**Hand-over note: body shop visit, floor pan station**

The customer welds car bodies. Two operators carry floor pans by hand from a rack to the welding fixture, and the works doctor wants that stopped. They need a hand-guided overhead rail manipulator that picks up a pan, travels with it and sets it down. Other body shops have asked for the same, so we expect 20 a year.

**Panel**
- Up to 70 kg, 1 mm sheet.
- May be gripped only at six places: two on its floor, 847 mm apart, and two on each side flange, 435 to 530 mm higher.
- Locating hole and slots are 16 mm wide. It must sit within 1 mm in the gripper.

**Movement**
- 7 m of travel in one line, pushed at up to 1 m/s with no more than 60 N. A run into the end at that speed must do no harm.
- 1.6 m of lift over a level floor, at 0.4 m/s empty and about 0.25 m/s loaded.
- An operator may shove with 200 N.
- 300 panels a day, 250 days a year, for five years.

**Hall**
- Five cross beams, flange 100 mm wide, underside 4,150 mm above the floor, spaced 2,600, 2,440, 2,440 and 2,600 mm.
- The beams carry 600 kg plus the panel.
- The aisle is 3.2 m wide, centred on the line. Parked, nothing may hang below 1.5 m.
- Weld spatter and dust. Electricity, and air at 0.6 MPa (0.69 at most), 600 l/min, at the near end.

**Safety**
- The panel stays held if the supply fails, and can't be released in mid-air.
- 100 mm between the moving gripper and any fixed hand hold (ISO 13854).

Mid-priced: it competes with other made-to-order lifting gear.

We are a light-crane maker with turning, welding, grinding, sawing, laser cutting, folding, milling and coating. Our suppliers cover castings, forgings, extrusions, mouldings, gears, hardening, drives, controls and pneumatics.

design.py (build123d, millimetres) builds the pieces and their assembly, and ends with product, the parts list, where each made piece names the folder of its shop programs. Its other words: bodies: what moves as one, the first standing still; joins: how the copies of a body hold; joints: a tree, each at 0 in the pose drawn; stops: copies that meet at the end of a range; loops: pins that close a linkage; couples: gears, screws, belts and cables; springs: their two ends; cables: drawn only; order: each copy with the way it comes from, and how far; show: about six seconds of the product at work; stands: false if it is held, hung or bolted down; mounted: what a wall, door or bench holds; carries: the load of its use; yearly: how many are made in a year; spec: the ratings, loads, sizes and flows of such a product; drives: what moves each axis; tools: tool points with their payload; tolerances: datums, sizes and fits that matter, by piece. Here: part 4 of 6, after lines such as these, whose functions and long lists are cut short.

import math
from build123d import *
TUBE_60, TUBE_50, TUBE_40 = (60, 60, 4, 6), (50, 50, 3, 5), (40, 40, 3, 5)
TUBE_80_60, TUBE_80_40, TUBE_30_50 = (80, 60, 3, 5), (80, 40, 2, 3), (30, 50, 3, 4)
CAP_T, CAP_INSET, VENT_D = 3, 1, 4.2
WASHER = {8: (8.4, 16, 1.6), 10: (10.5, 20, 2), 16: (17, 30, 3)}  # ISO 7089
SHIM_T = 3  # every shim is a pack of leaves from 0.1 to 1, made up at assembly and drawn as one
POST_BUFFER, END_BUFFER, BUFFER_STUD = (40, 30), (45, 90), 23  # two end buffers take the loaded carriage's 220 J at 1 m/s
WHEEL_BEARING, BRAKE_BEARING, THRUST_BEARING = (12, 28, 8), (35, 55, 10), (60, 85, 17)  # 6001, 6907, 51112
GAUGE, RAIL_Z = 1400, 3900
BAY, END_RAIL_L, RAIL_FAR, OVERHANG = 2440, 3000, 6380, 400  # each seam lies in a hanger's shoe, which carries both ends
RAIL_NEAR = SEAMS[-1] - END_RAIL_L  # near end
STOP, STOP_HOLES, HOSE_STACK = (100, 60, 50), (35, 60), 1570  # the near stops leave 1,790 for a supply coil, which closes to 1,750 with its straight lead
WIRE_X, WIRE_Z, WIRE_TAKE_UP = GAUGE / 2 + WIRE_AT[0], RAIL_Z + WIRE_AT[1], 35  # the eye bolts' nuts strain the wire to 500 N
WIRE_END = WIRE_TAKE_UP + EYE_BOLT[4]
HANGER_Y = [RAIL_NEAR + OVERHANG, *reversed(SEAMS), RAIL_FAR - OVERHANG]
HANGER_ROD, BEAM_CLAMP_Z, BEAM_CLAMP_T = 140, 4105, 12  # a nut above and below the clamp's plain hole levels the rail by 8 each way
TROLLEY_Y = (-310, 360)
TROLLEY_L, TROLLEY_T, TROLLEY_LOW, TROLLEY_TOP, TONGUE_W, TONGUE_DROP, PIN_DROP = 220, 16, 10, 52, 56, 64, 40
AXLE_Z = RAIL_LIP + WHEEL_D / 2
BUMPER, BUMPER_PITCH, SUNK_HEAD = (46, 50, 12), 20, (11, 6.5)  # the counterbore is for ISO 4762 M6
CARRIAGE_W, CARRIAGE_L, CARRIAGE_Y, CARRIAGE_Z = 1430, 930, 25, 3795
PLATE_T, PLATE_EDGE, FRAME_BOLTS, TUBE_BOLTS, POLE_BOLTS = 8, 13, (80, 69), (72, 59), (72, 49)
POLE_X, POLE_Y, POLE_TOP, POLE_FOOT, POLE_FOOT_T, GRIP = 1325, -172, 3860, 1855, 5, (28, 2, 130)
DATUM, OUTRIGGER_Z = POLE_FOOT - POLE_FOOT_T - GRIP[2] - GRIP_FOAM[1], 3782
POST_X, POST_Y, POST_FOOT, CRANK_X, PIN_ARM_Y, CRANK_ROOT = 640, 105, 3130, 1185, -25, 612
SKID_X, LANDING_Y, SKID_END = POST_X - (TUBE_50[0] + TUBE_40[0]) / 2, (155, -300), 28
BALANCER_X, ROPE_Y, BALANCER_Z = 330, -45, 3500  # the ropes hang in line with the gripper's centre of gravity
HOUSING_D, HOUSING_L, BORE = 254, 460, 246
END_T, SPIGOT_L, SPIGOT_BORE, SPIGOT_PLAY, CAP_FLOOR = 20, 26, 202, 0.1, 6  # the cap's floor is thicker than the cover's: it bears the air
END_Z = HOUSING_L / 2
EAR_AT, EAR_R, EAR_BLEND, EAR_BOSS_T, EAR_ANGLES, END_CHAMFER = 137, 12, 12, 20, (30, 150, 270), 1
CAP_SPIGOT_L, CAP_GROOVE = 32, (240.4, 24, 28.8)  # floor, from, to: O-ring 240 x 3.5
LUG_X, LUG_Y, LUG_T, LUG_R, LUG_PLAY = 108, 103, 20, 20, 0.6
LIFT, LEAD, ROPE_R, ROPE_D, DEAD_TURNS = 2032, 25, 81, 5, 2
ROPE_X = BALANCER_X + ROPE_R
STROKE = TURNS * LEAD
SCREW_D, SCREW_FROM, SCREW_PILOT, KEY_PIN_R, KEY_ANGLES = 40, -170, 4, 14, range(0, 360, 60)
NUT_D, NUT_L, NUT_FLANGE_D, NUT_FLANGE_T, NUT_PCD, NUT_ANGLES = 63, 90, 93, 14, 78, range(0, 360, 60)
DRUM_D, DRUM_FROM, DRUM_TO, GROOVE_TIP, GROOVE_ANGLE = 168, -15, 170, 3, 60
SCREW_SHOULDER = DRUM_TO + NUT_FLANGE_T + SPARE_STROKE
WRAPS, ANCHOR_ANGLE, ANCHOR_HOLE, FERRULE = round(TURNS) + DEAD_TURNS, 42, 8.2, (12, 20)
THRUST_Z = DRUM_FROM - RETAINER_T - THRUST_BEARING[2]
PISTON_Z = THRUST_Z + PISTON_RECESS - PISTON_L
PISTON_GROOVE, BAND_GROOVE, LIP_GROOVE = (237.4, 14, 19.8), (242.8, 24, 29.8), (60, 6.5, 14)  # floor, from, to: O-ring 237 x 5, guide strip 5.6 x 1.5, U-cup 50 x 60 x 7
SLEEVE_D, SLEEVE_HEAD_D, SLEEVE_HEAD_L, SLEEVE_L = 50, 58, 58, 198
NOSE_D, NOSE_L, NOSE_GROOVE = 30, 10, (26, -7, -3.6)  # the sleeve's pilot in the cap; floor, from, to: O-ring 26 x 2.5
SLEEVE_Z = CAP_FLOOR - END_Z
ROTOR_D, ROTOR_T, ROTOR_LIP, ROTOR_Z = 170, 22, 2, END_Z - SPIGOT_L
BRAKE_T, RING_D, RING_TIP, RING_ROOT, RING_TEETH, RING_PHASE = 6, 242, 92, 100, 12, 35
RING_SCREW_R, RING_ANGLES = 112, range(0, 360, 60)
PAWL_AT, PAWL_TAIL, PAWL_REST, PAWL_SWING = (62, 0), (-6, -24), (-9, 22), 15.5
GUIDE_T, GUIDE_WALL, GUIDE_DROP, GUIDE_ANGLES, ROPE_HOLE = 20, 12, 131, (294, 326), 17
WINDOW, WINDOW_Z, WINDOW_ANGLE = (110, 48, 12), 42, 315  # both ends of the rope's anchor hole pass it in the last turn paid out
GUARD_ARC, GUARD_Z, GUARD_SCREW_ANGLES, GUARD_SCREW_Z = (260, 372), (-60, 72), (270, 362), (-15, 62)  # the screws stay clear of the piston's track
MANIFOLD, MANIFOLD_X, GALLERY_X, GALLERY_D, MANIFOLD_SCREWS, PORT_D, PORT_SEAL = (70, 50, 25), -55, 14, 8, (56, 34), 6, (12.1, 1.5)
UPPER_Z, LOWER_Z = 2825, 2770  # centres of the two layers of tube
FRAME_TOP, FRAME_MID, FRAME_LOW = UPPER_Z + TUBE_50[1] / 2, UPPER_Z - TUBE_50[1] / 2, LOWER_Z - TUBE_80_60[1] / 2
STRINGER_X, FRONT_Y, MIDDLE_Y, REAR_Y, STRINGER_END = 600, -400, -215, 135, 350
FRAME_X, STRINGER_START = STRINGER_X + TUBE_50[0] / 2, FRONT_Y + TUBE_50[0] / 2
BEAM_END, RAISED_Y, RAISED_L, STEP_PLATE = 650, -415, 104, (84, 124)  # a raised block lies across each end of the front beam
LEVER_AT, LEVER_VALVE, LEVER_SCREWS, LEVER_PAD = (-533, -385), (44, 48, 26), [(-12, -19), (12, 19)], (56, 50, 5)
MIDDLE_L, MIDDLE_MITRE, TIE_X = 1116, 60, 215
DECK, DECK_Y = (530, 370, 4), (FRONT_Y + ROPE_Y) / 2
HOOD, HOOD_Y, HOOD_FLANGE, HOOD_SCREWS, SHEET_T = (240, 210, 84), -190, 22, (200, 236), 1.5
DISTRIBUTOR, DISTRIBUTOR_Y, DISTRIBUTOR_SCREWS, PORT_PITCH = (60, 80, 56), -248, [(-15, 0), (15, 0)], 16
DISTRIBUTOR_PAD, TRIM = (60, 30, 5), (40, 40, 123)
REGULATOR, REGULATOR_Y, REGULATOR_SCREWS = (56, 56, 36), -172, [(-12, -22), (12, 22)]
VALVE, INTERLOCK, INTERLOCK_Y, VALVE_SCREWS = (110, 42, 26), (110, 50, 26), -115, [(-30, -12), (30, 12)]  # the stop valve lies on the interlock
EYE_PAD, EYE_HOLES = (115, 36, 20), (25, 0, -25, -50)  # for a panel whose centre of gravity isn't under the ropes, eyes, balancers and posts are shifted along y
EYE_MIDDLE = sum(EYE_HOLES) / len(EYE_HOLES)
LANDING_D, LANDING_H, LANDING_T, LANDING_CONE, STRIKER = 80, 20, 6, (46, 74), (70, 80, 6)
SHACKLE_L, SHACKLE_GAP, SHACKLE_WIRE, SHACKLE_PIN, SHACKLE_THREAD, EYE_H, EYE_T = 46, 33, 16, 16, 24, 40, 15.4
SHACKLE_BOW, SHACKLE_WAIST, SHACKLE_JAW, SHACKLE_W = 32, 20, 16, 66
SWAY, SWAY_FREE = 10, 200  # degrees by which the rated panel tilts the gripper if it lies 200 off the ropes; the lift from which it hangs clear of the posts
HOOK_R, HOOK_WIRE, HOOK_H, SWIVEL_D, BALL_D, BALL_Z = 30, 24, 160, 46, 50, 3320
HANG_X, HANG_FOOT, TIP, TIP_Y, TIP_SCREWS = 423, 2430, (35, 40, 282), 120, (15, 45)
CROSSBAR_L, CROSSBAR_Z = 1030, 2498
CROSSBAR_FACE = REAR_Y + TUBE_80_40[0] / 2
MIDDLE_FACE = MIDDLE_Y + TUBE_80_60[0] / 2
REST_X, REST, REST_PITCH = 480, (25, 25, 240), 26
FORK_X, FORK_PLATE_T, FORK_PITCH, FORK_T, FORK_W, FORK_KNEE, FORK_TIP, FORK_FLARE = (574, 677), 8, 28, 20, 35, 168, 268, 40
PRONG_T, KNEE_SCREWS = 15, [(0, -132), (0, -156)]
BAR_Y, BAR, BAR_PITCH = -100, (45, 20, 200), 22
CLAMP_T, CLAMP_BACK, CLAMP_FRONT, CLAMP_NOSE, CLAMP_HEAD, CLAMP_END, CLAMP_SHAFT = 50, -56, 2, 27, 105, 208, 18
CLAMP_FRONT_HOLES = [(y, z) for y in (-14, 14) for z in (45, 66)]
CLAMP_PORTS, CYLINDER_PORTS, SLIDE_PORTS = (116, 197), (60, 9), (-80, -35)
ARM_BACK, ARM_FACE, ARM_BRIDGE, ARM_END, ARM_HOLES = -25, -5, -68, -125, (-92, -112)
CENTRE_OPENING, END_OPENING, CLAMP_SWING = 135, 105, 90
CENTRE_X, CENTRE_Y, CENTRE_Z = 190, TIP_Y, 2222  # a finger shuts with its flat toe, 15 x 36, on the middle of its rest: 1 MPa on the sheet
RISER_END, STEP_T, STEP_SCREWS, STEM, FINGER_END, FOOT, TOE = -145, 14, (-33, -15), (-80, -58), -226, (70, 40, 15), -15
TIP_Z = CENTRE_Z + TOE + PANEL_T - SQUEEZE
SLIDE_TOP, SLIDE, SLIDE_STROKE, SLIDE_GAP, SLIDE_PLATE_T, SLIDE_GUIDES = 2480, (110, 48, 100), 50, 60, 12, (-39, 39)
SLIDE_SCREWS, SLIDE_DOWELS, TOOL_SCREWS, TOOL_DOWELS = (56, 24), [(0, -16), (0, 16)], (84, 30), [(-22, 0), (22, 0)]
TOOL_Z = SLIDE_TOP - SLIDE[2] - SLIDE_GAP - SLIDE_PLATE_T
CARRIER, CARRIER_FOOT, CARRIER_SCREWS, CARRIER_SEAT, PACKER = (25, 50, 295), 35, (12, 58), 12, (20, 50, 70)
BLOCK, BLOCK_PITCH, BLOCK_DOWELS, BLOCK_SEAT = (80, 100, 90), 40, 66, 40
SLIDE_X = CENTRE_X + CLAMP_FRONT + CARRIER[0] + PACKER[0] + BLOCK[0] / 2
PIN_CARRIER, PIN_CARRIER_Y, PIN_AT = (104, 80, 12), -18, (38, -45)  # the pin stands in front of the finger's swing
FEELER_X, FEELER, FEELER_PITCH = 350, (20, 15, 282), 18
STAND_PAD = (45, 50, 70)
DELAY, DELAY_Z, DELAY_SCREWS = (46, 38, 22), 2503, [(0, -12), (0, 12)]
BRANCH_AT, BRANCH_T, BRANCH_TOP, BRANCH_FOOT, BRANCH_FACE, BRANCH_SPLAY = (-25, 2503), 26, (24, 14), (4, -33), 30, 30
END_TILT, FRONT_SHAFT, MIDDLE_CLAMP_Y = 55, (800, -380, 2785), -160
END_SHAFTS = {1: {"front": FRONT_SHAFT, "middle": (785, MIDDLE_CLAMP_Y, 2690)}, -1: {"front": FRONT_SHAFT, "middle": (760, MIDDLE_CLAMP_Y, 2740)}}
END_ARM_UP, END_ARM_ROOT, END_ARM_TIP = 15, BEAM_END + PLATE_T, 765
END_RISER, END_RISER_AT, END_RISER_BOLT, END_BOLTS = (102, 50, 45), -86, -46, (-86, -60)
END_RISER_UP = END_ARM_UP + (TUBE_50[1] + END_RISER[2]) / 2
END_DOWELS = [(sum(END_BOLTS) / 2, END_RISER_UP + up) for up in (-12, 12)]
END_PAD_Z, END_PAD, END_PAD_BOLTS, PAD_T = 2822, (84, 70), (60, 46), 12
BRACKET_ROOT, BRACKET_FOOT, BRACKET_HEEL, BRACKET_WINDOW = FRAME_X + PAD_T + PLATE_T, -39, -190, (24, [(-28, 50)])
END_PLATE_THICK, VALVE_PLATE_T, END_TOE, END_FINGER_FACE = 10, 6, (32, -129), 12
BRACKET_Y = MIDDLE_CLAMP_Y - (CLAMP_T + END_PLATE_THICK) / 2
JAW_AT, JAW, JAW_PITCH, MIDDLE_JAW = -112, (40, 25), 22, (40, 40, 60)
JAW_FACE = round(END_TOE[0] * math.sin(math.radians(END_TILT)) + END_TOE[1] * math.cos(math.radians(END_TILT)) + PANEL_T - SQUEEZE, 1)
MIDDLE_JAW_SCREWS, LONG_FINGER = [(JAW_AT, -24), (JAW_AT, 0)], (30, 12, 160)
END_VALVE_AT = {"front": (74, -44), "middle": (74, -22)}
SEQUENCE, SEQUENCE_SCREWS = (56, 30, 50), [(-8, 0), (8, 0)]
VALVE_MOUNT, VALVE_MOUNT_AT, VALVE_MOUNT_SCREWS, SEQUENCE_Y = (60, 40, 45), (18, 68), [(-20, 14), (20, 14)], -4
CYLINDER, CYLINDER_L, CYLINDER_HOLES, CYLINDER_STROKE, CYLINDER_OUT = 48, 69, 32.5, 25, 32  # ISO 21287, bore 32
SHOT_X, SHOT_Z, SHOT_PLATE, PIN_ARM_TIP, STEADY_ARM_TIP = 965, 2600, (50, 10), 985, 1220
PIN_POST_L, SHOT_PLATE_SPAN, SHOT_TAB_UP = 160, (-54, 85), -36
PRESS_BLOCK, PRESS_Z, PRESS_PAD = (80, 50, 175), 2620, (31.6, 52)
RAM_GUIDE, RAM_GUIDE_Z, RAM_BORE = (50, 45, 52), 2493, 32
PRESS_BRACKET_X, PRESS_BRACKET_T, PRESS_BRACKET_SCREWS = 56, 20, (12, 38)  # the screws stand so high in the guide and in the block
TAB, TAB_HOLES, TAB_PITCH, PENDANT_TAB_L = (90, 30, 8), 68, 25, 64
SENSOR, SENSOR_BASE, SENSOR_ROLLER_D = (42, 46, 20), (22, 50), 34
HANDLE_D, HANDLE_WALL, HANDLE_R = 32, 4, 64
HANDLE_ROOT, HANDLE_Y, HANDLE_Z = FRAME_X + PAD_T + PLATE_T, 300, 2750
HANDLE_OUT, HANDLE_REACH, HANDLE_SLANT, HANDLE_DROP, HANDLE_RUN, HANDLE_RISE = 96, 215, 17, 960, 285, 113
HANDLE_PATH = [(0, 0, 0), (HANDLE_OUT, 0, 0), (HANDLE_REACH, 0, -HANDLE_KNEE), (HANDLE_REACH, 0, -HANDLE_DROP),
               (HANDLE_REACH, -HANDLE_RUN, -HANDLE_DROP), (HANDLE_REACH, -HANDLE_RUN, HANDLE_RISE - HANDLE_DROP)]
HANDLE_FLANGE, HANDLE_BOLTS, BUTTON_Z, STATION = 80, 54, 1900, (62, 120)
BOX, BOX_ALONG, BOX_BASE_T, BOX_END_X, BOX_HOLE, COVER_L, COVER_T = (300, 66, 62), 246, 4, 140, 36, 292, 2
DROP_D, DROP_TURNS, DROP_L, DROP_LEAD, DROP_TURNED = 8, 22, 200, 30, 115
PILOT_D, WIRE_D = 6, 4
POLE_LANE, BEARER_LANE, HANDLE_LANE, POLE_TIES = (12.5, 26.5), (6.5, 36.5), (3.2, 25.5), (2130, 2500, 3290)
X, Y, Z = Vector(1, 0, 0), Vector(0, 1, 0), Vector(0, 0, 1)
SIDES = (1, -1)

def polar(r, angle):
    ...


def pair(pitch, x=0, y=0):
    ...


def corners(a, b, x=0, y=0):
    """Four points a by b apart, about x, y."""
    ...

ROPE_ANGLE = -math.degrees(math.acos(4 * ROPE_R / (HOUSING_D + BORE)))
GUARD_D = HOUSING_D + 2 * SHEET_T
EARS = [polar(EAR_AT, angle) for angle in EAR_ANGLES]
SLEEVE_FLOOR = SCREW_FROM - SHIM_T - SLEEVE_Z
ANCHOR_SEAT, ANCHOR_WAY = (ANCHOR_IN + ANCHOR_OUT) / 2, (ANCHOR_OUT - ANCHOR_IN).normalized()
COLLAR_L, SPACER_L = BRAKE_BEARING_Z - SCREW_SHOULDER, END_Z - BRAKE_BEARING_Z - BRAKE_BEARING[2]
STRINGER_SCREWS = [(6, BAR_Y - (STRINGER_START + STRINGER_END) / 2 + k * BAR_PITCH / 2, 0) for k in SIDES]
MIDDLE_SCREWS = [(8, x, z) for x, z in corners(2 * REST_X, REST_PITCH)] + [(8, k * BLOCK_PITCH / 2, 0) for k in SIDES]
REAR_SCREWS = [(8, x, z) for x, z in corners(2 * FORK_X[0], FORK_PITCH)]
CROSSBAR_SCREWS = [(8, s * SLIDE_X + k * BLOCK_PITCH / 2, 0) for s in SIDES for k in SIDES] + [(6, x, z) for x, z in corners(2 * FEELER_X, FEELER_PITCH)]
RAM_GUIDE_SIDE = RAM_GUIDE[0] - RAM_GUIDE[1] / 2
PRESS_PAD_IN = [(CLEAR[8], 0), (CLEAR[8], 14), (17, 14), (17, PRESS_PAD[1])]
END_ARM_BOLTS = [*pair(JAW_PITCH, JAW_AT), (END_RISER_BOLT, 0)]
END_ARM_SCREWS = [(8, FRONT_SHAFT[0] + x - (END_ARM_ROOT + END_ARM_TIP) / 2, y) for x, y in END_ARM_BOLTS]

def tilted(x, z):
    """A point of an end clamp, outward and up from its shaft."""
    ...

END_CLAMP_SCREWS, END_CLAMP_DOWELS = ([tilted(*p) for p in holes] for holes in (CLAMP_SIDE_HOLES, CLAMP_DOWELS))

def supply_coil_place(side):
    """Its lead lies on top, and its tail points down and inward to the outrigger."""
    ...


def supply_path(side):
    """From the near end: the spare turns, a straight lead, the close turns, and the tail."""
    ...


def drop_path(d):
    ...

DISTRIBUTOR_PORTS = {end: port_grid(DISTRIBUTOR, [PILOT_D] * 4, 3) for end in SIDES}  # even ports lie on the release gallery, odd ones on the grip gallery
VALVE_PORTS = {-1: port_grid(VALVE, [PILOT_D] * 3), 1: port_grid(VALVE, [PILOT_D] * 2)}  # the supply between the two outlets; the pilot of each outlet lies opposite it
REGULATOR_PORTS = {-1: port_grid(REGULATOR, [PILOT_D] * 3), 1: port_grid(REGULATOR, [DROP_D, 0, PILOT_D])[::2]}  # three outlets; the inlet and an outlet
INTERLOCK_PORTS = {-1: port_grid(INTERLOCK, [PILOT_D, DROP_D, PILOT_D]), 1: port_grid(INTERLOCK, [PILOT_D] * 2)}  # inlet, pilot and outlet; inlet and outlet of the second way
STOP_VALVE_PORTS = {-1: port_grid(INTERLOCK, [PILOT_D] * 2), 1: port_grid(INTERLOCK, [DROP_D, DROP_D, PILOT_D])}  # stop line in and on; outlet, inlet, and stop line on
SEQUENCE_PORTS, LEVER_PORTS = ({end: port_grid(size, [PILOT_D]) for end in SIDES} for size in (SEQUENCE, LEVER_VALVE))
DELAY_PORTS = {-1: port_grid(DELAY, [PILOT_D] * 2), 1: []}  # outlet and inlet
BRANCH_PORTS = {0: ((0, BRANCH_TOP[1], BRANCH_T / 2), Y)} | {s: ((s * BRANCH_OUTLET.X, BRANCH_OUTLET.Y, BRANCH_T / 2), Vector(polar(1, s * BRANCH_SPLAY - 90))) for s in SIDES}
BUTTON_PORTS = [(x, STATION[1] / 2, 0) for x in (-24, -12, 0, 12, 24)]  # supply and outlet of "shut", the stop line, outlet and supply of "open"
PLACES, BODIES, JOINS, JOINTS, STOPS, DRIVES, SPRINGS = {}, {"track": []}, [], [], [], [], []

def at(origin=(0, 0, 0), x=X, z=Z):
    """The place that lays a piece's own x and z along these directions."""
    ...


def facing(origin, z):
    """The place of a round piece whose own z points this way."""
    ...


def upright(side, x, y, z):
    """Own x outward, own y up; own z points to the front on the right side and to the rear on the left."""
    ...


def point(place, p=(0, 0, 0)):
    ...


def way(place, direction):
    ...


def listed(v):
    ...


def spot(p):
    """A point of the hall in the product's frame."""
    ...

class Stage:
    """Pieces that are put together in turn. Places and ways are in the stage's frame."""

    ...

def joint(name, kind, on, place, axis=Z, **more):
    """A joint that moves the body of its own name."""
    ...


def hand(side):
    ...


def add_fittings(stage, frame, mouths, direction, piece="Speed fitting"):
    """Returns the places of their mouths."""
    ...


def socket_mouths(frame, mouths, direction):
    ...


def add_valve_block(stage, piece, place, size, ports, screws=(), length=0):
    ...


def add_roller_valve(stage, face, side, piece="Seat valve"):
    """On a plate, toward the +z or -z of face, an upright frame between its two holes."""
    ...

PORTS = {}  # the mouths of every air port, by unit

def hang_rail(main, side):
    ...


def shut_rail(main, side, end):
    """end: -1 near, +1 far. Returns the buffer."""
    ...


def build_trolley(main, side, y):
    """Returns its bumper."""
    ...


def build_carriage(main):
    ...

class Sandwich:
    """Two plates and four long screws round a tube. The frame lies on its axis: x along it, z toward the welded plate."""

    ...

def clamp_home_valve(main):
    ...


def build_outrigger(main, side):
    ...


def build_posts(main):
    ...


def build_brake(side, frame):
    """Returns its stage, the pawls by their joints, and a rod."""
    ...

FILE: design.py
def build_balancer(main, side):
    """Returns the copies through which its drive runs."""
    name, frame = hand(side), upright(side, BALANCER_X, ROPE_Y, BALANCER_Z)
    sliding = joint(f"{name} piston", "slide", "carriage", frame * Pos(0, 0, PISTON_Z), range=[-STROKE, 0])
    winding = joint(f"{name} drum", "hinge", sliding, frame * Pos(0, 0, THRUST_Z + THRUST_BEARING[2] / 2))
    works = Stage(f"{name} balancer", "carriage", frame)
    screw, nut = works.unit([("Ball screw", Location()), ("Ball nut", Pos(0, 0, DRUM_TO), winding)])
    drum = works.put("Drum", Location(), -Z, 360, winding)
    works.body = winding
    works.fasten("Cap screw M8x35", Location(), [polar(NUT_PCD / 2, a) for a in NUT_ANGLES], DRUM_TO + NUT_FLANGE_T)
    works.put("Rope ferrule", facing(ANCHOR_SEAT, -ANCHOR_WAY), -ANCHOR_WAY, 70)
    retainer = works.put("Bearing retainer", Pos(0, 0, DRUM_FROM), -Z, 180, press=drum)
    works.body = "carriage"
    works.put("Stop collar", Pos(0, 0, SCREW_SHOULDER), Z, 60)
    brake, pawls, rod = build_brake(side, frame)
    works.take(brake, Z, 200)
    works.put("Bearing spacer", Pos(0, 0, END_Z - SPACER_L), Z)

    cover = Stage(f"{name} cover", "carriage", frame)
    lid = cover.put("End cover", at((0, 0, END_Z), -X, -Z))
    cover.dowel(14, at((0, 0, END_Z + 0.2), X, -Z), [polar(KEY_PIN_R, a) for a in KEY_ANGLES], lid)
    ring = cover.put("Brake ring", Pos(0, 0, ROTOR_Z - BRAKE_T / 2), -Z)
    cover.fasten("Cap screw M5x16", Location(), [polar(RING_SCREW_R, a) for a in RING_ANGLES], ROTOR_Z - BRAKE_T, -1)
    works.take(cover, Z)
    works.put("Washer M16", Pos(0, 0, END_Z + END_T), Z)
    works.fasten("Bolt M16x50", Location(), [(0, 0)], END_Z + END_T + 3)

    shell = Stage(f"{name} housing", "carriage", frame)
    housing = shell.put("Housing", Location())
    for k in SIDES:
        shell.put("Housing lug", at(x=k * X, z=k * Z), (k * X + Y).normalized(), weld=housing)
        for angle in EAR_ANGLES:
            shell.put("Ear boss", Location((0, 0, k * (END_Z - EAR_BOSS_T / 2)), (0, 0, angle)), Vector(polar(1, angle)), weld=housing)
    works.take(shell, -Z, 420)

    far = THRUST_Z + THRUST_BEARING[2]
    shaft_washer, balls, housing_washer = works.unit([("Thrust shaft washer", at((0, 0, far), X, -Z), winding), ("Thrust balls", Pos(0, 0, (THRUST_Z + far) / 2), winding),
                                                      ("Thrust housing washer", Pos(0, 0, THRUST_Z), sliding)], -Z, 230)
    JOINS.append([shaft_washer, retainer, "press"])
    head = Stage(sliding, sliding, frame * Pos(0, 0, PISTON_Z))
    piston = head.put("Piston", Location())
    head.put("Piston O-ring", Pos(0, 0, sum(PISTON_GROOVE[1:]) / 2), Z, 20)
    head.put("Piston lip", at((0, 0, LIP_GROOVE[2]), X, -Z), -Z, 20)
    head.put("Wear band", Location())
    head.steps[-1]["in_place"] = "wound"
    works.take(head, -Z, 210)
    track = Stage(f"{name} sleeve", "carriage", frame * Pos(0, 0, SLEEVE_Z))
    sleeve = track.put("Screw sleeve", Location())
    track.put("Sleeve shim", Pos(0, 0, SLEEVE_FLOOR), Z, SLEEVE_L)
    track.put("Bolt O-ring", Pos(0, 0, sum(NOSE_GROOVE[1:]) / 2), -Z, NOSE_L)
    works.take(track, -Z, SLEEVE_L + 10)
    cap = Stage(f"{name} cap", "carriage", frame * Pos(0, 0, -END_Z))
    cap.put("End cap", Location())
    cap.put("Cap O-ring", Pos(0, 0, sum(CAP_GROOVE[1:]) / 2), Z, 15)
    works.take(cap, -Z)
    works.put("Washer M16", at((0, 0, -END_Z - END_T), X, -Z), -Z)
    works.fasten("Bolt M16x110", Location(), [(0, 0)], -END_Z - END_T - 3, -1)
    for end in SIDES:
        works.fasten("Washer M10", Location(), EARS, end * (END_Z + END_T), end)
        works.fasten("Bolt M10x40", Location(), EARS, end * (END_Z + END_T + WASHER[10][2]), end)
    works.put("Rope guard", Location(), Vector(polar(1, WINDOW_ANGLE)))
    for angle in GUARD_SCREW_ANGLES:
        works.fasten("Cap screw M4x6", at(x=Z, z=polar(1, angle)), [(z, 0) for z in GUARD_SCREW_Z], GUARD_D / 2)
    works.put("Rope guide", Location(), Vector(polar(1, ROPE_ANGLE)))
    for angle in GUIDE_ANGLES:
        works.fasten("Cap screw M4x16", at(x=Z, z=polar(1, angle)), [(0, 0)], HOUSING_D / 2 + GUIDE_WALL)

    block = at((MANIFOLD_X, 0, -END_Z - END_T), -X, -Z)
    works.put("Port O-ring", block * Pos(-GALLERY_X, 0, PORT_SEAL[1] / 2), -Z, 10)
    works.put("Manifold", block, -Z)
    works.fasten("Cap screw M5x35", block, corners(*MANIFOLD_SCREWS), MANIFOLD[2])
    outlet, chamber = ("Fitting 8", "Burst valve 12") if side > 0 else ("Throttle fitting", "Burst valve 8")
    for port, x, end, piece in (("inlet", 1, 1, "Check fitting"), ("outlet", 1, -1, outlet), ("link", -1, 1, "Burst valve 12"), ("chamber", -1, -1, chamber)):
        PORTS[port, side] = add_fittings(works, block, [(x * GALLERY_X, end * MANIFOLD[1] / 2, MANIFOLD[2] / 2)], end * Y, piece)[0]

    clamp, hanger = Sandwich(TUBE_60, at((side * BALANCER_X, ROPE_Y, CARRIAGE_Z), Y, -Z)), Stage(f"{name} yoke", "carriage")
    top = hanger.put(clamp.plate, clamp.frame * Pos(0, 0, clamp.half + PLATE_T / 2))
    for k in SIDES:
        hanger.put("Balancer yoke", frame * Pos(0, 0, k * (LUG_T + PLATE_T + LUG_PLAY) / 2 - LUG_PLAY / 2), -Z, weld=top)
    main.take(hanger, -Z)
    clamp.close(main)
    main.take(works, -Z, 80)
    main.fasten("Bolt M12x55", frame, pair(2 * LUG_X, 0, LUG_Y), LUG_T / 2 + PLATE_T)
    main.fasten("Lock nut M12", frame, pair(2 * LUG_X, 0, LUG_Y), -LUG_T / 2 - LUG_PLAY - PLATE_T, -1)
    STOPS.append({"joint": sliding, "at": -STROKE, "between": [piston, sleeve]})
    STOPS.extend({"joint": swinging, "at": PAWL_SWING, "between": [pawl, ring]} for swinging, pawl in pawls.items())
    return dict(housing=housing, piston=piston, washer=housing_washer, balls=balls, screw=screw, nut=nut, drum=drum, rod=rod)


# ---------------------------------------------------------------- gripper
LOWER_DISTRIBUTOR = Pos(0, CROSSBAR_FACE + DISTRIBUTOR[1] / 2 - DISTRIBUTOR_PAD[2], CROSSBAR_Z + TUBE_40[1] / 2 + DISTRIBUTOR_PAD[2])
BRANCH = at((BRANCH_AT[0], CROSSBAR_FACE - DISTRIBUTOR_PAD[2], BRANCH_AT[1]), X, -Y)
LEVER = Pos(*LEVER_AT, FRAME_TOP + LEVER_PAD[2])


def weld_stepped_arm(grip, side, front):
    out, (_, y, z) = side * X, FRONT_SHAFT
    raised, level = Vector(side * (BEAM_END - TUBE_50[0] / 2), RAISED_Y, FRAME_TOP + TUBE_50[1] / 2), z + END_ARM_UP
    block = grip.put("Raised block", at(raised, Y), Z, weld=front)
    for end in SIDES:
        grip.put("Stringer cap", at(raised + end * Y * (RAISED_L + CAP_T) / 2, X, Y), end * Y, weld=block)
    step = grip.put("Step plate", at((side * (BEAM_END + PLATE_T / 2), (FRONT_Y + y) / 2, level + (STEP_PLATE[1] - TUBE_50[1]) / 2 - 6), Y, X), out, weld=[front, block])
    arm = grip.bush(grip.put("End arm", at((side * (END_ARM_ROOT + END_ARM_TIP) / 2, y, level), out), out, weld=step), TUBE_50, upright=END_ARM_SCREWS)
    grip.put("Stringer cap", at((side * (END_ARM_TIP + CAP_T / 2), y, level), Y, X), out, weld=arm)


def weld_gripper(grip):
    """Returns the landing pads."""
    front, pads = grip.put("Front beam", Pos(0, FRONT_Y, UPPER_Z)), {}
    stringers = {s: grip.put("Stringer", at((s * STRINGER_X, (STRINGER_START + STRINGER_END) / 2, UPPER_Z), Y), Y, weld=front) for s in SIDES}
    for stringer in stringers.values():
        grip.bush(stringer, TUBE_50, upright=STRINGER_SCREWS)
    ties = [grip.put("Tie", at((s * TIE_X, DECK_Y, UPPER_Z), Y), Y, weld=front) for s in SIDES]
    lifting = grip.put("Lifting beam", Pos(0, ROPE_Y, UPPER_Z), Z, 60, weld=[*stringers.values(), *ties])
    grip.bush(grip.put("Middle beam", Pos(0, MIDDLE_Y, LOWER_Z), -Z, weld=[*stringers.values(), *ties]), TUBE_80_60, MIDDLE_SCREWS)
    rear = grip.bush(grip.put("Rear beam", Pos(0, REAR_Y, LOWER_Z), -Z, weld=stringers.values()), TUBE_80_60, REAR_SCREWS)
    posts = [grip.put("Hanging post", at((s * HANG_X, REAR_Y, (FRAME_LOW + HANG_FOOT) / 2), -s * Z, s * X), -Z, weld=rear) for s in SIDES]
    crossbar_y = CROSSBAR_FACE + TUBE_40[0] / 2
    crossbar = grip.bush(grip.put("Crossbar", Pos(0, crossbar_y, CROSSBAR_Z), Y, weld=posts), TUBE_40, CROSSBAR_SCREWS)
    grip.put("Distributor pad", LOWER_DISTRIBUTOR * Pos(0, 0, -DISTRIBUTOR_PAD[2] / 2), Z, weld=crossbar)
    grip.put("Distributor pad", BRANCH * Pos(0, 0, -DISTRIBUTOR_PAD[2] / 2), -Y, weld=crossbar)
    grip.put("Lever pad", LEVER * Pos(0, 0, -LEVER_PAD[2] / 2), Z, weld=front)
    grip.put("Deck", Pos(0, DECK_Y, FRAME_TOP + DECK[2] / 2), Z, weld=[front, lifting])
    for s in SIDES:
        out, stringer = s * X, stringers[s]
        grip.put("Stringer cap", at((s * STRINGER_X, STRINGER_END + CAP_T / 2, UPPER_Z), X, Y), Y, weld=stringer)
        grip.put("Rear beam cap", at((s * (FRAME_X - CAP_T / 2), REAR_Y, LOWER_Z), Y, X), out, weld=rear)
        grip.put("Pole cap", at((s * (CROSSBAR_L + CAP_T) / 2, crossbar_y, CROSSBAR_Z), Y, X), out, weld=crossbar)
        eye = at((s * ROPE_X, ROPE_Y + EYE_MIDDLE, FRAME_TOP + TUBE_50[1] / 2), Y)
        riser = grip.put("Eye riser", eye, Z, weld=lifting)
        grip.put("Eye pad", eye * Pos(0, 0, (TUBE_50[1] + EYE_PAD[2]) / 2), Z, weld=riser)
        for end in SIDES:
            grip.put("Stringer cap", eye * at((end * (EYE_PAD[0] + CAP_T) / 2, 0), Y, X), end * Y, weld=riser)
        weld_stepped_arm(grip, s, front)
        pads[s] = [grip.put("Landing pad", Pos(s * SKID_X, y, FRAME_TOP), Z, weld=stringer) for y in LANDING_Y]
        grip.put("Arm pad", at((s * (FRAME_X + PAD_T / 2), BRACKET_Y, END_PAD_Z), Y, X), out, weld=stringer)
        grip.put("Handle pad", at((s * (FRAME_X + PAD_T / 2), HANDLE_Y, HANDLE_Z), Y, X), out, weld=stringer)
        piece, tip = ("Pin arm", PIN_ARM_TIP) if s > 0 else ("Steady arm", STEADY_ARM_TIP)
        arm = grip.put(piece, Pos(s * (FRAME_X + tip) / 2, PIN_ARM_Y, UPPER_Z), out, weld=stringer)
        if s > 0:
            grip.put("Trim weight", Pos(tip - TRIM[2], PIN_ARM_Y, FRAME_MID + TUBE_50[2] + TRIM[1] / 2), out, TRIM[2] + 10, weld=arm)
        grip.put("Stringer cap", at((s * (tip + CAP_T / 2), PIN_ARM_Y, UPPER_Z), Y, X), out, weld=arm)
        head = Vector(s * (SHOT_X - (SHOT_PLATE[1] + TUBE_40[0]) / 2), PIN_ARM_Y, FRAME_MID)
        post = grip.put("Pin post", at(head - Z * PIN_POST_L / 2, Z, Y), -Z, weld=arm)
        grip.put("Pole cap", Pos(head - Z * (PIN_POST_L + CAP_T / 2)), -Z, weld=post)
        hanger = grip.put("Pin hanger", at((s * SHOT_X, PIN_ARM_Y, SHOT_Z), Y, X), out, weld=post)
        grip.put("Valve tab", shot_tab(s) * Rot(0, 0, 180), -Y, weld=hanger)
    grip.put("Striker", at((-CRANK_X, PIN_ARM_Y, FRAME_TOP + STRIKER[2] / 2), -X), Z, weld=arm)
    return pads


def shot_tab(side):
    return upright(side, SHOT_X + SHOT_PLATE[1] - TAB_HOLES, PIN_ARM_Y - (SHOT_PLATE[0] + TAB[2]) / 2, SHOT_Z + SHOT_TAB_UP)


CLAMP_TORQUE, CLAMP_SPEED, CYLINDER_SPEED = 120, 90, 100  # N m, degrees a second, mm a second
CYLINDER_FORCE, CYLINDER_PULL, SLIDE_PULL = 480, 415, 360  # N at 0.6 MPa: out, and back on the rod side


def build_clamp(name, place, shut):
    """A toggle clamp with its fittings and finger. Returns its stage."""
    joint(name, "hinge", "gripper", place, -Y, range=[-END_OPENING, 0] if shut else [CLAMP_SWING - CENTRE_OPENING, CLAMP_SWING])
    clamp = Stage(name, "gripper", place)
    DRIVES.append({"joint": name, "by": clamp.unit([("Clamp body", Location()), ("Clamp arm", Location(), name)]),
                   "rated": CLAMP_TORQUE, "peak": CLAMP_TORQUE, "speed": CLAMP_SPEED, "brake": True})
    PORTS[name] = add_fittings(clamp, Location(), [(CLAMP_BACK, 0, z) for z in CLAMP_PORTS], -X)
    clamp.body = name
    clamp.put("Finger shim", at((ARM_FACE + SHIM_T / 2, 0, 0), Z, X), X)
    clamp.put("End finger" if shut else "Finger riser", at(z=-Y), X)
    clamp.fasten("Cap screw M6x35", at(x=Z, z=X), [(z, 0) for z in ARM_HOLES], ARM_BACK, -1)
    return clamp


def build_cylinder(name, piece, place):
    """A compact cylinder with its fittings; place lies on its front face."""
    joint(name, "slide", "gripper", place, range=[-CYLINDER_STROKE, 0])
    cylinder, rear = Stage(name, "gripper", place), Pos(0, 0, -CYLINDER_L)
    parts = cylinder.unit([(piece, rear), (piece + " rod", rear, name)])
    DRIVES.append({"joint": name, "by": parts, "rated": CYLINDER_PULL, "peak": CYLINDER_FORCE, "speed": CYLINDER_SPEED})
    STOPS.extend({"joint": name, "at": end, "between": parts[::-1]} for end in (-CYLINDER_STROKE, 0))
    PORTS[name] = add_fittings(cylinder, rear, [(0, CYLINDER / 2, z) for z in CYLINDER_PORTS], Y)
    return cylinder


def bracket_stage(side, station, piece):
    """Begins an end clamp's bracket. Returns the stage, the plate's copy, and the upright frame on its front."""
    x, y, z = END_SHAFTS[side][station]
    stage, face = Stage(f"{hand(side)} {station} bracket", "gripper"), upright(side, x, y - CLAMP_T / 2 - END_PLATE_THICK, z)
    return stage, stage.put(piece, face * Pos(0, 0, -side * END_PLATE_THICK / 2)), face


def dowel_bracket(stage, bracket, face, side, centres):
    stage.dowel(20, at(face.position, X, -Y), [(side * x, up) for x, up in centres], bracket)


def mount_end_clamp(grip, side, station):
    shaft, front = upright(side, *END_SHAFTS[side][station]), side * (CLAMP_T / 2 + END_PLATE_THICK + VALVE_PLATE_T)
    grip.take(build_clamp(f"{hand(side)} {station} clamp", shaft * at(x=tilted(1, 0), z=tilted(0, 1)), True), Y, 55)
    grip.put(f"{station.title()} valve plate", shaft * Pos(0, 0, front - side * VALVE_PLATE_T / 2), -Y, 20)
    grip.fasten("Cap screw M6x25", shaft, END_CLAMP_SCREWS, front, side)
    PORTS["seat valve", side, station] = add_roller_valve(grip, shaft * Pos(*END_VALVE_AT[station], front), side)  # its roller meets the panel's sill, in front of the finger's swing


def build_front_unit(grip, side):
    x, y, z = FRONT_SHAFT
    shaft, under = at((side * x, y, z), side * X), END_ARM_UP - TUBE_50[1] / 2
    stack, bracket, face = bracket_stage(side, "front", "Clamp plate")
    dowel_bracket(stack, bracket, face, side, END_DOWELS + END_CLAMP_DOWELS)
    stack.put("End riser", shaft, Y)
    stack.fasten("Cap screw M8x60", face, [(bolt, END_RISER_UP) for bolt in END_BOLTS], -side * (END_PLATE_THICK + END_RISER[1]), -side)
    grip.take(stack, Z)
    grip.put("Jaw shim", shaft * Pos(JAW_AT, 0, under - SHIM_T / 2), -Z)
    grip.put("Fixed jaw", shaft * Pos(JAW_AT, 0, under - SHIM_T), -Z)
    grip.fasten("Cap screw M8x110", shaft, END_ARM_BOLTS, END_RISER_UP + END_RISER[2] / 2)
    grip.fasten("Lock nut M8", shaft, END_ARM_BOLTS[2:], under, -1)
    mount_end_clamp(grip, side, "front")
    if side > 0:
        mount = Stage("sequence valve", "gripper", Pos(point(face, (*VALVE_MOUNT_AT, VALVE_MOUNT[1] / 2))))
        mount.put("Valve mount", Location())
        PORTS["sequence valve"] = add_valve_block(mount, "Sequence valve", at((0, SEQUENCE_Y), X, -Z), SEQUENCE, SEQUENCE_PORTS, SEQUENCE_SCREWS, 60)
        grip.take(mount, -Y)
        grip.fasten("Cap screw M6x50", face * Pos(*VALVE_MOUNT_AT), VALVE_MOUNT_SCREWS, VALVE_MOUNT[1])


def build_middle_unit(grip, side):
    (x, y, z), flange = END_SHAFTS[side]["middle"], at((side * BRACKET_ROOT, BRACKET_Y, END_PAD_Z), Y, side * X)
    unit, bracket, face = bracket_stage(side, "middle", f"{hand(side).title()} bracket")
    unit.put("Arm flange", flange * Pos(0, 0, -PLATE_T / 2), Z, weld=bracket)
    dowel_bracket(unit, bracket, face, side, END_CLAMP_DOWELS)
    unit.put("Middle jaw", Pos(side * (x + JAW_AT), y + (MIDDLE_JAW[1] - CLAMP_T) / 2, z + JAW_FACE), Y)
    if side < 0:
        unit.put("Long finger", face * Pos(JAW_AT, 0, -LONG_FINGER[1] / 2), -Y)
        unit.fasten("Cap screw M8x35", face, MIDDLE_JAW_SCREWS, -LONG_FINGER[1], -1)
    else:
        unit.fasten("Cap screw M8x25", face, MIDDLE_JAW_SCREWS)
    grip.take(unit, side * X, 120)
    grip.fasten("Cap screw M8x18", flange, corners(*END_PAD_BOLTS))
    mount_end_clamp(grip, side, "middle")


def build_side_pin(grip, side):
    name, face = f"{hand(side)} side pin", at((side * (SHOT_X + SHOT_PLATE[1] / 2), PIN_ARM_Y, SHOT_Z), side * Z, -side * X)
    grip.take(build_cylinder(name, "Pin cylinder", face), side * X)
    grip.fasten("Cap screw M6x20", face, corners(CYLINDER_HOLES, CYLINDER_HOLES), SHOT_PLATE[1])
    grip.put("Locating pin", face * Pos(0, 0, CYLINDER_OUT), -side * X, 15, name)
    PORTS["seat valve", side, "pin"] = add_roller_valve(grip, shot_tab(side) * Pos(0, 0, side * TAB[2] / 2) * Rot(180, 0, 0), -side)

def build_centre_unit(grip, side):
    out, top, tool = side * X, Pos(side * SLIDE_X, CENTRE_Y, SLIDE_TOP), Pos(side * SLIDE_X, CENTRE_Y, TOOL_Z)
    sliding = joint(f"{hand(side)} slide", "slide", "gripper", top * Pos(0, 0, -SLIDE[2]), -Z, range=[0, SLIDE_STROKE])
    unit = Stage(f"{hand(side)} centre unit", "gripper")
    block = unit.put("Slide block", top)
    unit.dowel(20, at((side * SLIDE_X, CROSSBAR_FACE + 5, CROSSBAR_Z), X, Y), pair(BLOCK_DOWELS), block)
    unit.dowel(14, top * at((0, 0, -6), X, -Z), SLIDE_DOWELS, block)
    parts = unit.unit([("Slide body", top), ("Slide plate", tool, sliding)], -Z)
    DRIVES.append({"joint": sliding, "by": parts, "rated": SLIDE_PULL, "peak": CYLINDER_FORCE, "speed": CYLINDER_SPEED})
    STOPS.extend({"joint": sliding, "at": end, "between": parts[::-1]} for end in (0, SLIDE_STROKE))
    unit.fasten("Cap screw M6x50", top, corners(*SLIDE_SCREWS), BLOCK_SEAT)
    PORTS[sliding] = add_fittings(unit, top, [(0, SLIDE[1] / 2, z) for z in SLIDE_PORTS], Y)

    thick, seat = PIN_CARRIER[2], (side * PIN_AT[0], PIN_AT[1])
    locator = Stage(f"{hand(side)} centre pin", sliding, tool * Pos(0, 0, -thick))
    locator.dowel(14, Pos(0, 0, thick + 6), TOOL_DOWELS, locator.put("Pin carrier", Location()))
    locator.put("Centre pin", at(seat, X, -Z), -Z)
    locator.put("Washer M8", Pos(*seat, thick), Z)
    locator.fasten("Lock nut M8", Location(), [seat], thick + WASHER[8][2])
    unit.take(locator, -Z)
    unit.body = sliding
    unit.fasten("Cap screw M6x16", locator.frame, corners(*TOOL_SCREWS), SUNK_HEAD[1], -1)
    unit.body = "gripper"

    shaft = at((side * CENTRE_X, CENTRE_Y, CENTRE_Z), out)
    clamp = build_clamp(f"{hand(side)} centre clamp", shaft, False)
    finger = Stage(f"{hand(side)} finger", clamp.body, shaft)
    stem = finger.put("Centre finger", at(z=-Y))
    finger.put("Finger foot", Pos(TOE - FOOT[0] / 2, 0, FINGER_END - FOOT[2] / 2), -Z, weld=stem)
    clamp.take(finger, -Z)
    clamp.fasten("Cap screw M6x30", Location(), [(x, 0) for x in STEP_SCREWS], RISER_END - STEP_T, -1)
    clamp.body = "gripper"
    clamp.put("Clamp carrier", Pos(CLAMP_FRONT, 0), X)
    clamp.fasten("Cap screw M6x20", at(x=Y, z=X), CLAMP_FRONT_HOLES, CLAMP_FRONT + CARRIER_SEAT)
    unit.put("Carrier packer", top * Pos(-out * (BLOCK[0] + PACKER[0]) / 2), -out)
    unit.take(clamp, -out)
    unit.fasten("Cap screw M8x60", top * at(x=Z, z=-out), [(z, 0) for z in CARRIER_SCREWS], BLOCK[0] / 2 + PACKER[0] + CARRIER[0])
    unit.put("Stand pad", top * Pos(out * (BLOCK[0] + STAND_PAD[0]) / 2), out)
    for piece, height in (("Washer M8", 0), ("Cap screw M8x60", WASHER[8][2])):
        unit.fasten(piece, top * at(x=Z, z=out), [(z, 0) for z in CARRIER_SCREWS], BLOCK[0] / 2 + STAND_PAD[0] + height)
    edge = at((side * (CENTRE_X + CLAMP_FRONT + CARRIER[0] / 2), CENTRE_Y - CARRIER[1] / 2, DELAY_Z), out, -Y)
    PORTS["delay valve", side] = add_valve_block(unit, "Delay valve", edge, DELAY, DELAY_PORTS, DELAY_SCREWS, 30)[-1]
    face = at((side * SLIDE_X, CROSSBAR_FACE, CROSSBAR_Z), X, Y)
    unit.put("Block shim", face * Pos(0, 0, -SHIM_T / 2), Y)
    grip.take(unit, -Y)
    grip.fasten("Cap screw M8x60", face, pair(BLOCK_PITCH), TUBE_40[0])


def build_press(grip):
    """The hold-down behind the middle beam."""
    block = Pos(0, MIDDLE_FACE + PRESS_BLOCK[1] / 2, PRESS_Z)
    grip.put("Press block", block, -Z, 70)
    grip.fasten("Cap screw M8x100", at((0, MIDDLE_FACE, LOWER_Z), X, -Y), pair(BLOCK_PITCH), TUBE_80_60[0])
    face = block * at((0, 0, -CYLINDER_L), -X, -Z)
    grip.take(build_cylinder("hold-down", "Press cylinder", face), -Z)
    grip.fasten("Cap screw M5x80", face, corners(CYLINDER_HOLES, CYLINDER_HOLES))
    grip.put("Press pad", face * Pos(0, 0, CYLINDER_OUT), -Z, body="hold-down")
    seat = face * Pos(0, 0, CYLINDER_OUT + PRESS_PAD_IN[1][1])
    grip.put("Washer M8", seat, -Z, body="hold-down")
    grip.put("Cap screw M8x25", seat * Pos(0, 0, WASHER[8][2]), -Z, body="hold-down")
    guide, flank = Stage("ram guide", "gripper", block * Pos(0, 0, RAM_GUIDE_Z - PRESS_Z)), [(z, 0) for z in PRESS_BRACKET_SCREWS]
    guide.put("Ram guide", Location())
    guide.put("Press bracket", at(z=-Y), X)
    guide.fasten("Cap screw M6x30", at(x=Z, z=X), flank, RAM_GUIDE_SIDE + PRESS_BRACKET_T)
    grip.take(guide, -Z, 220)
    grip.fasten("Cap screw M6x30", block * at(x=Z, z=X), flank, PRESS_BRACKET_X)


def add_guides(grip, side):
    out = side * X
    tip = at((side * (HANG_X + TUBE_80_40[1] / 2 - TUBE_80_40[2] - TIP[0] / 2), TIP_Y, TIP_Z), out)
    grip.put("Post tip", tip, -Z, 80)
    grip.fasten("Cap screw M8x20", at((side * HANG_X, TIP_Y, HANG_FOOT), Z, out), [(up, 0) for up in TIP_SCREWS], TUBE_80_40[1] / 2)
    grip.put("Front rest", Pos(side * REST_X, MIDDLE_FACE + REST[1] / 2, LOWER_Z), Y)
    grip.fasten("Cap screw M8x100", at((side * REST_X, MIDDLE_FACE, LOWER_Z), Z, -Y), pair(REST_PITCH), TUBE_80_60[0])
    grip.put("Edge guide", upright(side, FEELER_X, CROSSBAR_FACE - FEELER[1] / 2, CROSSBAR_Z), -Y)
    grip.fasten("Cap screw M6x50", at((side * FEELER_X, CROSSBAR_FACE, CROSSBAR_Z), Z, Y), pair(FEELER_PITCH), TUBE_40[0])
    face = REAR_Y - TUBE_80_60[0] / 2 - FORK_PLATE_T
    grip.put("Fork plate", upright(side, FORK_X[0], face + FORK_PLATE_T / 2, LOWER_Z), -Y)
    for x, flare, screw in zip(FORK_X, (-side, side), ("Cap screw M8x120", "Cap screw M8x30")):
        prong = Stage(f"{hand(side)} {'outer' if flare == side else 'inner'} prong", "gripper", upright(flare, flare * side * x, face - FORK_T / 2, LOWER_Z))
        prong.put("Flared guide", Location())
        prong.put("Prong tip", Pos(0, 0, flare * (FORK_T + PRONG_T) / 2), flare * Z)
        prong.fasten("Cap screw M6x30", Location(), KNEE_SCREWS, flare * (FORK_T / 2 + PRONG_T), flare)
        grip.take(prong, -Y, 40)
        grip.fasten(screw, at((side * x, face, LOWER_Z), Z, -Y), pair(FORK_PITCH), FORK_T)
        grip.steps[-1]["travel"] += 2 * PRONG_T
    grip.fasten("Lock nut M8", at((side * FORK_X[0], REAR_Y, LOWER_Z), Z, Y), pair(FORK_PITCH), TUBE_80_60[0] / 2)
    grip.put("Straight guide", at((side * STRINGER_X, BAR_Y, FRAME_MID), Y, X), -Z)
    grip.fasten("Cap screw M6x70", at((side * STRINGER_X, BAR_Y, FRAME_TOP), Y), pair(BAR_PITCH))


def box_frame(side):
    """On the valve box's base: x down the handle's slant, z inboard."""
    fall, run = polar(1, HANDLE_SLANT)
    down, inboard = side * X * run - Z * fall, -side * X * fall - Z * run
    return at(Vector(side * (HANDLE_ROOT + HANDLE_OUT), HANDLE_Y, HANDLE_Z) + down * BOX_ALONG + inboard * (HANDLE_D / 2 + BOX_BASE_T), down, inboard)


def build_handle(grip, side):
    out, box = side * X, box_frame(side)
    root = Vector(side * HANDLE_ROOT, HANDLE_Y, HANDLE_Z)
    handle = Stage(f"{hand(side)} handle", "gripper")
    bar = handle.put(f"{hand(side).title()} handle", Pos(root))
    handle.put("Handle flange", at(root - out * PLATE_T / 2, Y, out), -out, weld=bar)
    base = handle.put("Box base", box * Pos(0, 0, -BOX_BASE_T / 2), way(box, Z), weld=bar)
    for k in SIDES:
        handle.put("Box end", box * at((k * BOX_END_X, 0, BOX[2] / 2), Y, X), way(box, Z), 15, weld=base)
    buttons = at((side * (HANDLE_ROOT + HANDLE_REACH + (HANDLE_D + TAB[2]) / 2), HANDLE_Y + 12 - TAB_HOLES, BUTTON_Z), side * Y, out)
    handle.put("Valve tab", at(buttons.position, -Y, out), out, weld=bar)
    grip.take(handle, out)
    grip.fasten("Cap screw M8x20", at(root, Y, out), corners(HANDLE_BOLTS, HANDLE_BOLTS))
    buttons *= Pos(0, 0, (TAB[2] + SENSOR[2]) / 2)
    x, y, z = HANDLE_PATH[-1]
    handle.put("Handle plug", Pos(root + (side * x, y, z)), Z, 20, press=bar)
    for k in SIDES:
        handle.put("Grommet", box * facing((k * BOX_END_X, 0, BOX[2] / 2), X), way(box, k * X), 20)
    handle.put("Button station", buttons, out)
    handle.fasten("Cap screw M5x25", buttons, pair(TAB_PITCH), SENSOR[2] / 2)
    PORTS["buttons", side] = socket_mouths(buttons, BUTTON_PORTS, Y)
    PORTS["valve", side] = add_valve_block(handle, "Pilot valve", box, VALVE, VALVE_PORTS, VALVE_SCREWS, 30)
    handle.put("Box cover", box, way(box, Z), 70)
    handle.fasten("Cap screw M4x8", box, pair(2 * BOX_END_X), BOX[2] + COVER_T)


EYE_Z = FRAME_TOP + TUBE_50[1] + EYE_PAD[2]
SHACKLE_Z, GUIDE_Z = EYE_Z + EYE_H, BALANCER_Z - GUIDE_DROP
HOOK_Z = SHACKLE_Z + SHACKLE_L + SHACKLE_BOW - (SHACKLE_WIRE + HOOK_WIRE) / 2 + HOOK_R


def build_gripper(main):
    grip = Stage("gripper", "gripper")
    pads = weld_gripper(grip)
    for side in SIDES:
        add_guides(grip, side)
        build_middle_unit(grip, side)
        build_front_unit(grip, side)
        build_side_pin(grip, side)
        build_centre_unit(grip, side)
        build_handle(grip, side)
        grip.put("Lifting eye", Pos(side * ROPE_X, ROPE_Y, EYE_Z), Z)
    build_press(grip)
    deck = FRAME_TOP + DECK[2]
    PORTS["distributor"] = add_valve_block(grip, "Distributor", Pos(0, DISTRIBUTOR_Y, deck), DISTRIBUTOR, DISTRIBUTOR_PORTS, DISTRIBUTOR_SCREWS, 60)
    PORTS["regulator"] = add_valve_block(grip, "Regulator", Pos(0, REGULATOR_Y, deck), REGULATOR, REGULATOR_PORTS, REGULATOR_SCREWS, 40)
    PORTS["interlock"] = add_valve_block(grip, "Interlock valve", Pos(0, INTERLOCK_Y, deck), INTERLOCK, INTERLOCK_PORTS)
    PORTS["stop valve"] = add_valve_block(grip, "Stop valve", Pos(0, INTERLOCK_Y, deck + INTERLOCK[2]), INTERLOCK, STOP_VALVE_PORTS, VALVE_SCREWS, 60)
    PORTS["lower distributor"] = add_valve_block(grip, "Lower distributor", LOWER_DISTRIBUTOR, DISTRIBUTOR, DISTRIBUTOR_PORTS, DISTRIBUTOR_SCREWS, 60)
    branch = Stage("branch block", "gripper", BRANCH)
    branch.put("Branch block", Location())
    PORTS["branch"] = {k: add_fittings(branch, Location(), [mouth], out, "Branch fitting")[0] for k, (mouth, out) in BRANCH_PORTS.items()}
    grip.take(branch, -Y)
    grip.fasten("Cap screw M4x30", BRANCH, DISTRIBUTOR_SCREWS, BRANCH_T)
    PORTS["lever valve"] = add_valve_block(grip, "Lever valve", LEVER, LEVER_VALVE, LEVER_PORTS, LEVER_SCREWS, 30)
    grip.put("Hood", Pos(0, HOOD_Y, deck), Z, 100)
    grip.fasten("Cap screw M4x6", Pos(0, HOOD_Y, deck), corners(*HOOD_SCREWS), SHEET_T)
    main.take(grip, -Z, 1200)
    for side in SIDES:
        head, body = facing((side * (ROPE_X + SHACKLE_W / 2), ROPE_Y, SHACKLE_Z), side * X), f"{hand(side)} hook"
        main.put("Shackle pin", head, side * X, SHACKLE_W + SHACKLE_THREAD + 5, body)
        main.put("Lock nut M16", head * at((0, 0, -SHACKLE_W), X, -Z), -side * X, body=body)
    return pads


def rig_rope(main, side):
    body, rope = f"{hand(side)} hook", Pos(side * ROPE_X, ROPE_Y)
    joint(f"{hand(side)} lift", "cord", "carriage", rope * Pos(0, 0, GUIDE_Z), -Z, moves=body, range=[0, LIFT])  # over a level floor the handles land first, at 1,770
    main.put("Marker ball", rope * Pos(0, 0, BALL_Z), -Z, body=body)
    for piece in ["Drop coil"] + ["Signal coil"] * (side < 0):
        hose = main.put(piece, drop_coil_place(side), -Z, 280)
        SPRINGS.append({"copy": hose, "from": ["carriage", spot(point(rope, (side * 12, 0, GUIDE_Z)))],
                        "to": [body, spot(point(rope, (side * 15, 0, GUIDE_Z - DROP_L - 2 * DROP_LEAD)))]})
    rigging, place = Stage(body, body, rope), at((0, 0, HOOK_Z), Y)
    hook, _ = rigging.unit([("Hook", place), ("Hook latch", place)])
    rigging.put("Shackle", at((0, 0, SHACKLE_Z), side * X), linked=hook)
    rigging.steps[-1]["path"] = [[0, -8, 14], [0, -4, 12], [0, -50, 0]]
    main.take(rigging, -Z, 120)


def drop_coil_place(side):
    return at((side * ROPE_X, ROPE_Y, GUIDE_Z - DROP_LEAD), side * X, -Z) * Rot(0, 0, DROP_TURNED)


def string_supply(main, side):
    hose = main.put(f"{hand(side).title()} supply coil", supply_coil_place(side), Z, 150, "track")
    tail = point(supply_coil_place(side), supply_path(side)[-1][-1])
    SPRINGS.append({"copy": hose, "from": ["track", spot((side * WIRE_X, RAIL_NEAR + WIRE_END, WIRE_Z))],
                    "to": ["carriage", spot((tail.X, POLE_Y - TUBE_40[0] / 2, OUTRIGGER_Z))]})


def tie_hoses(main):
    """The cable ties; those on the outriggers take the pull of the supply coils."""
    ties = [("Pole tie", "Pole-2", at((-POLE_X, POLE_Y, z), -Y, -Z), "carriage") for z in POLE_TIES]
    ties.append(("Bearer tie", "Bearer-1", at((BALANCER_X, ROPE_Y - 165, CARRIAGE_Z), X, -Y), "carriage"))
    for number, side in enumerate(SIDES, 1):
        top, tail = (point(supply_coil_place(side), p) for p in supply_path(side)[-1])
        crossing = top + (tail - top) * (top.Z - OUTRIGGER_Z) / (top.Z - tail.Z)
        ties.append(("Pole tie" if side > 0 else "Outrigger tie", f"Outrigger-{number}", at((crossing.X, POLE_Y, OUTRIGGER_Z), Z if side > 0 else -Y, side * X), "carriage"))
        ties += [("Front beam tie", "Front beam-1", at((side * 420, FRONT_Y, UPPER_Z), -Y, -X), "gripper"),
                 ("Rear beam tie", "Rear beam-1", at((side * 360, REAR_Y, LOWER_Z), -Y, -X), "gripper"),
                 ("Handle tie", f"{hand(side).title()} handle-1", Pos(side * (HANDLE_ROOT + HANDLE_REACH), HANDLE_Y, 2180), "gripper")]
    for piece, tube_copy, place, body in ties:
        main.put(piece, place, body=body, tie=tube_copy)
        main.steps[-1]["in_place"] = "tied"


def build_all():
    main = Stage("manipulator", "track")
    mounted = main.unit([("Beam clamp", at((s * GAUGE / 2, y, BEAM_CLAMP_Z), Y)) for s in SIDES for y in HANGER_Y])
    for side in SIDES:
        hang_rail(main, side)
        rear, front = (build_trolley(main, side, y) for y in reversed(TROLLEY_Y))
        for end, trolley, limit in zip((-1, 1), (front, rear), TRAVEL):
            STOPS.append({"joint": "travel", "at": limit, "between": [trolley, shut_rail(main, side, end)]})
    main.body = "carriage"
    build_carriage(main)
    balancers = {side: build_balancer(main, side) for side in SIDES}
    for side in SIDES:
        build_outrigger(main, side)
    buffers = build_posts(main)
    clamp_home_valve(main)
    for side in SIDES:
        string_supply(main, side)
        rig_rope(main, side)
    # Off the posts' buffers the gripper hangs on the two shackle pins like a balance: its weight keeps it level, and a panel that lies off centre tilts it.
    joint("sway", "hinge", "right hook", Pos(ROPE_X, ROPE_Y, SHACKLE_Z), X, moves="gripper", range=[-SWAY, SWAY], after={"right lift": SWAY_FREE}, holds_by="load")
    pads = build_gripper(main)
    tie_hoses(main)
    STOPS.extend({"joint": f"{hand(s)} {name}", "at": 0, "between": list(landed)} for s in SIDES for name in ("lift", "piston") for landed in zip(pads[s], buffers[s]))
    return main.steps, mounted, balancers


RUN_OUT = STOP[0] + END_BUFFER[1] + BUMPER[2] + TROLLEY_L / 2
TRAVEL = [RAIL_NEAR + HOSE_STACK + RUN_OUT - TROLLEY_Y[0], RAIL_FAR - RUN_OUT - TROLLEY_Y[1]]
joint("travel", "slide", "track", Pos(GAUGE / 2, CARRIAGE_Y, RAIL_Z + AXLE_Z), Y, moves="carriage", range=TRAVEL)
ORDER, MOUNTED, BALANCERS = build_all()


# ================================================================ ropes and air tubes
YELLOW_HOSE, BLUE_HOSE, BLACK_HOSE = "#f7d114 plastic", "#1c46a0 plastic", "black plastic"
CABLES, PUSHED_IN = [], 5


def hose(d, finish, body, *route, radius=40):
    """A tube along straight legs with rounded corners. The route lists corners, lists of corners, and the name of each further body that carries it."""
    stations = []
    for item in route:
        if isinstance(item, str):
            body = item
        else:
            stations += [(body, Vector(p)) for p in (item if isinstance(item, list) else [item])]
    legs = [b[1] - a[1] for a, b in zip(stations, stations[1:])]
    turns = [0, *[math.tan(math.radians(a.get_angle(b)) / 2) for a, b in zip(legs, legs[1:])], 0]
    room = [(leg.length - 2 * PUSHED_IN * (k in (0, len(legs) - 1))) / max(turns[k] + turns[k + 1], 0.01) for k, leg in enumerate(legs)]
    through = []
    for k, (on, corner) in enumerate(stations):
        cut = turns[k] * min(radius, *room[max(k - 1, 0):k + 1])
        for leg, back in ((legs[max(k - 1, 0)], -1), (legs[min(k, len(legs) - 1)], 1)):
            p = spot(corner + leg.normalized() * back * cut)
            if not through or math.dist(p, through[-1][1]) > 1:
                through.append([on, [round(c, 1) for c in p], listed(leg.normalized())])
    CABLES.append({"d": d, "finish": finish, "through": through})


def out_of(port, length):
    return [point(port, -Z * PUSHED_IN), point(port, Z * length)]


def into(port, length):
    return out_of(port, length)[::-1]


def on_side(side, *points):
    return [(side * x, y, z) for x, y, z in points]


def wound(side, x, z, r, angles, ys):
    """The corners of turns about an axis along y; angles run from outward toward up."""
    count = math.ceil(abs(angles[1] - angles[0]) / 45)
    step = (angles[1] - angles[0]) / count
    spokes = [polar(r / math.cos(math.radians(step / 2)), angles[0] + (k + 0.5) * step) for k in range(count)]
    return on_side(side, *[(x + u, ys[0] + (ys[1] - ys[0]) * k / (count - 1), z + v) for k, (u, v) in enumerate(spokes)])


def coil_ends(place, path, last=Z):
    """The two ends of a recoil hose, as ports."""
    return place * facing(path[0][0], -Z), place * facing(path[-1][-1], last)


def drop_ends(side, d=DROP_D):
    return coil_ends(drop_coil_place(side), drop_path(d))


def lay_ropes(side):
    name, frame, down = hand(side), upright(side, BALANCER_X, ROPE_Y, BALANCER_Z), [0, 0, -1]
    wraps = [[f"{name} drum", spot(point(frame, (*polar(ROPE_R, 45 * k), k * LEAD / 8))), listed(way(frame, Vector(*polar(2 * math.pi * ROPE_R, 45 * k - 90), -LEAD).normalized()))]
             for k in reversed(range(8 * WRAPS))]
    chord = [[f"{name} drum", spot(point(frame, ANCHOR_SEAT + ANCHOR_WAY * along)), listed(way(frame, ANCHOR_WAY))] for along in (-FERRULE[1], 44)]
    fall = [[on, spot((side * ROPE_X, ROPE_Y, z)), down] for on, z in (("carriage", GUIDE_Z + 40), ("carriage", GUIDE_Z), (f"{name} hook", BALL_Z), (f"{name} hook", HOOK_Z + HOOK_H - 28))]
    CABLES.append({"d": ROPE_D, "finish": "steel", "through": chord + wraps + fall})
    # The carrier wire ends in a thimble and two rope grips at each eye, which are not drawn
    hose(WIRE_D, "steel", "track", on_side(side, (WIRE_X, RAIL_NEAR + WIRE_END, WIRE_Z), (WIRE_X, RAIL_FAR - WIRE_END, WIRE_Z)))
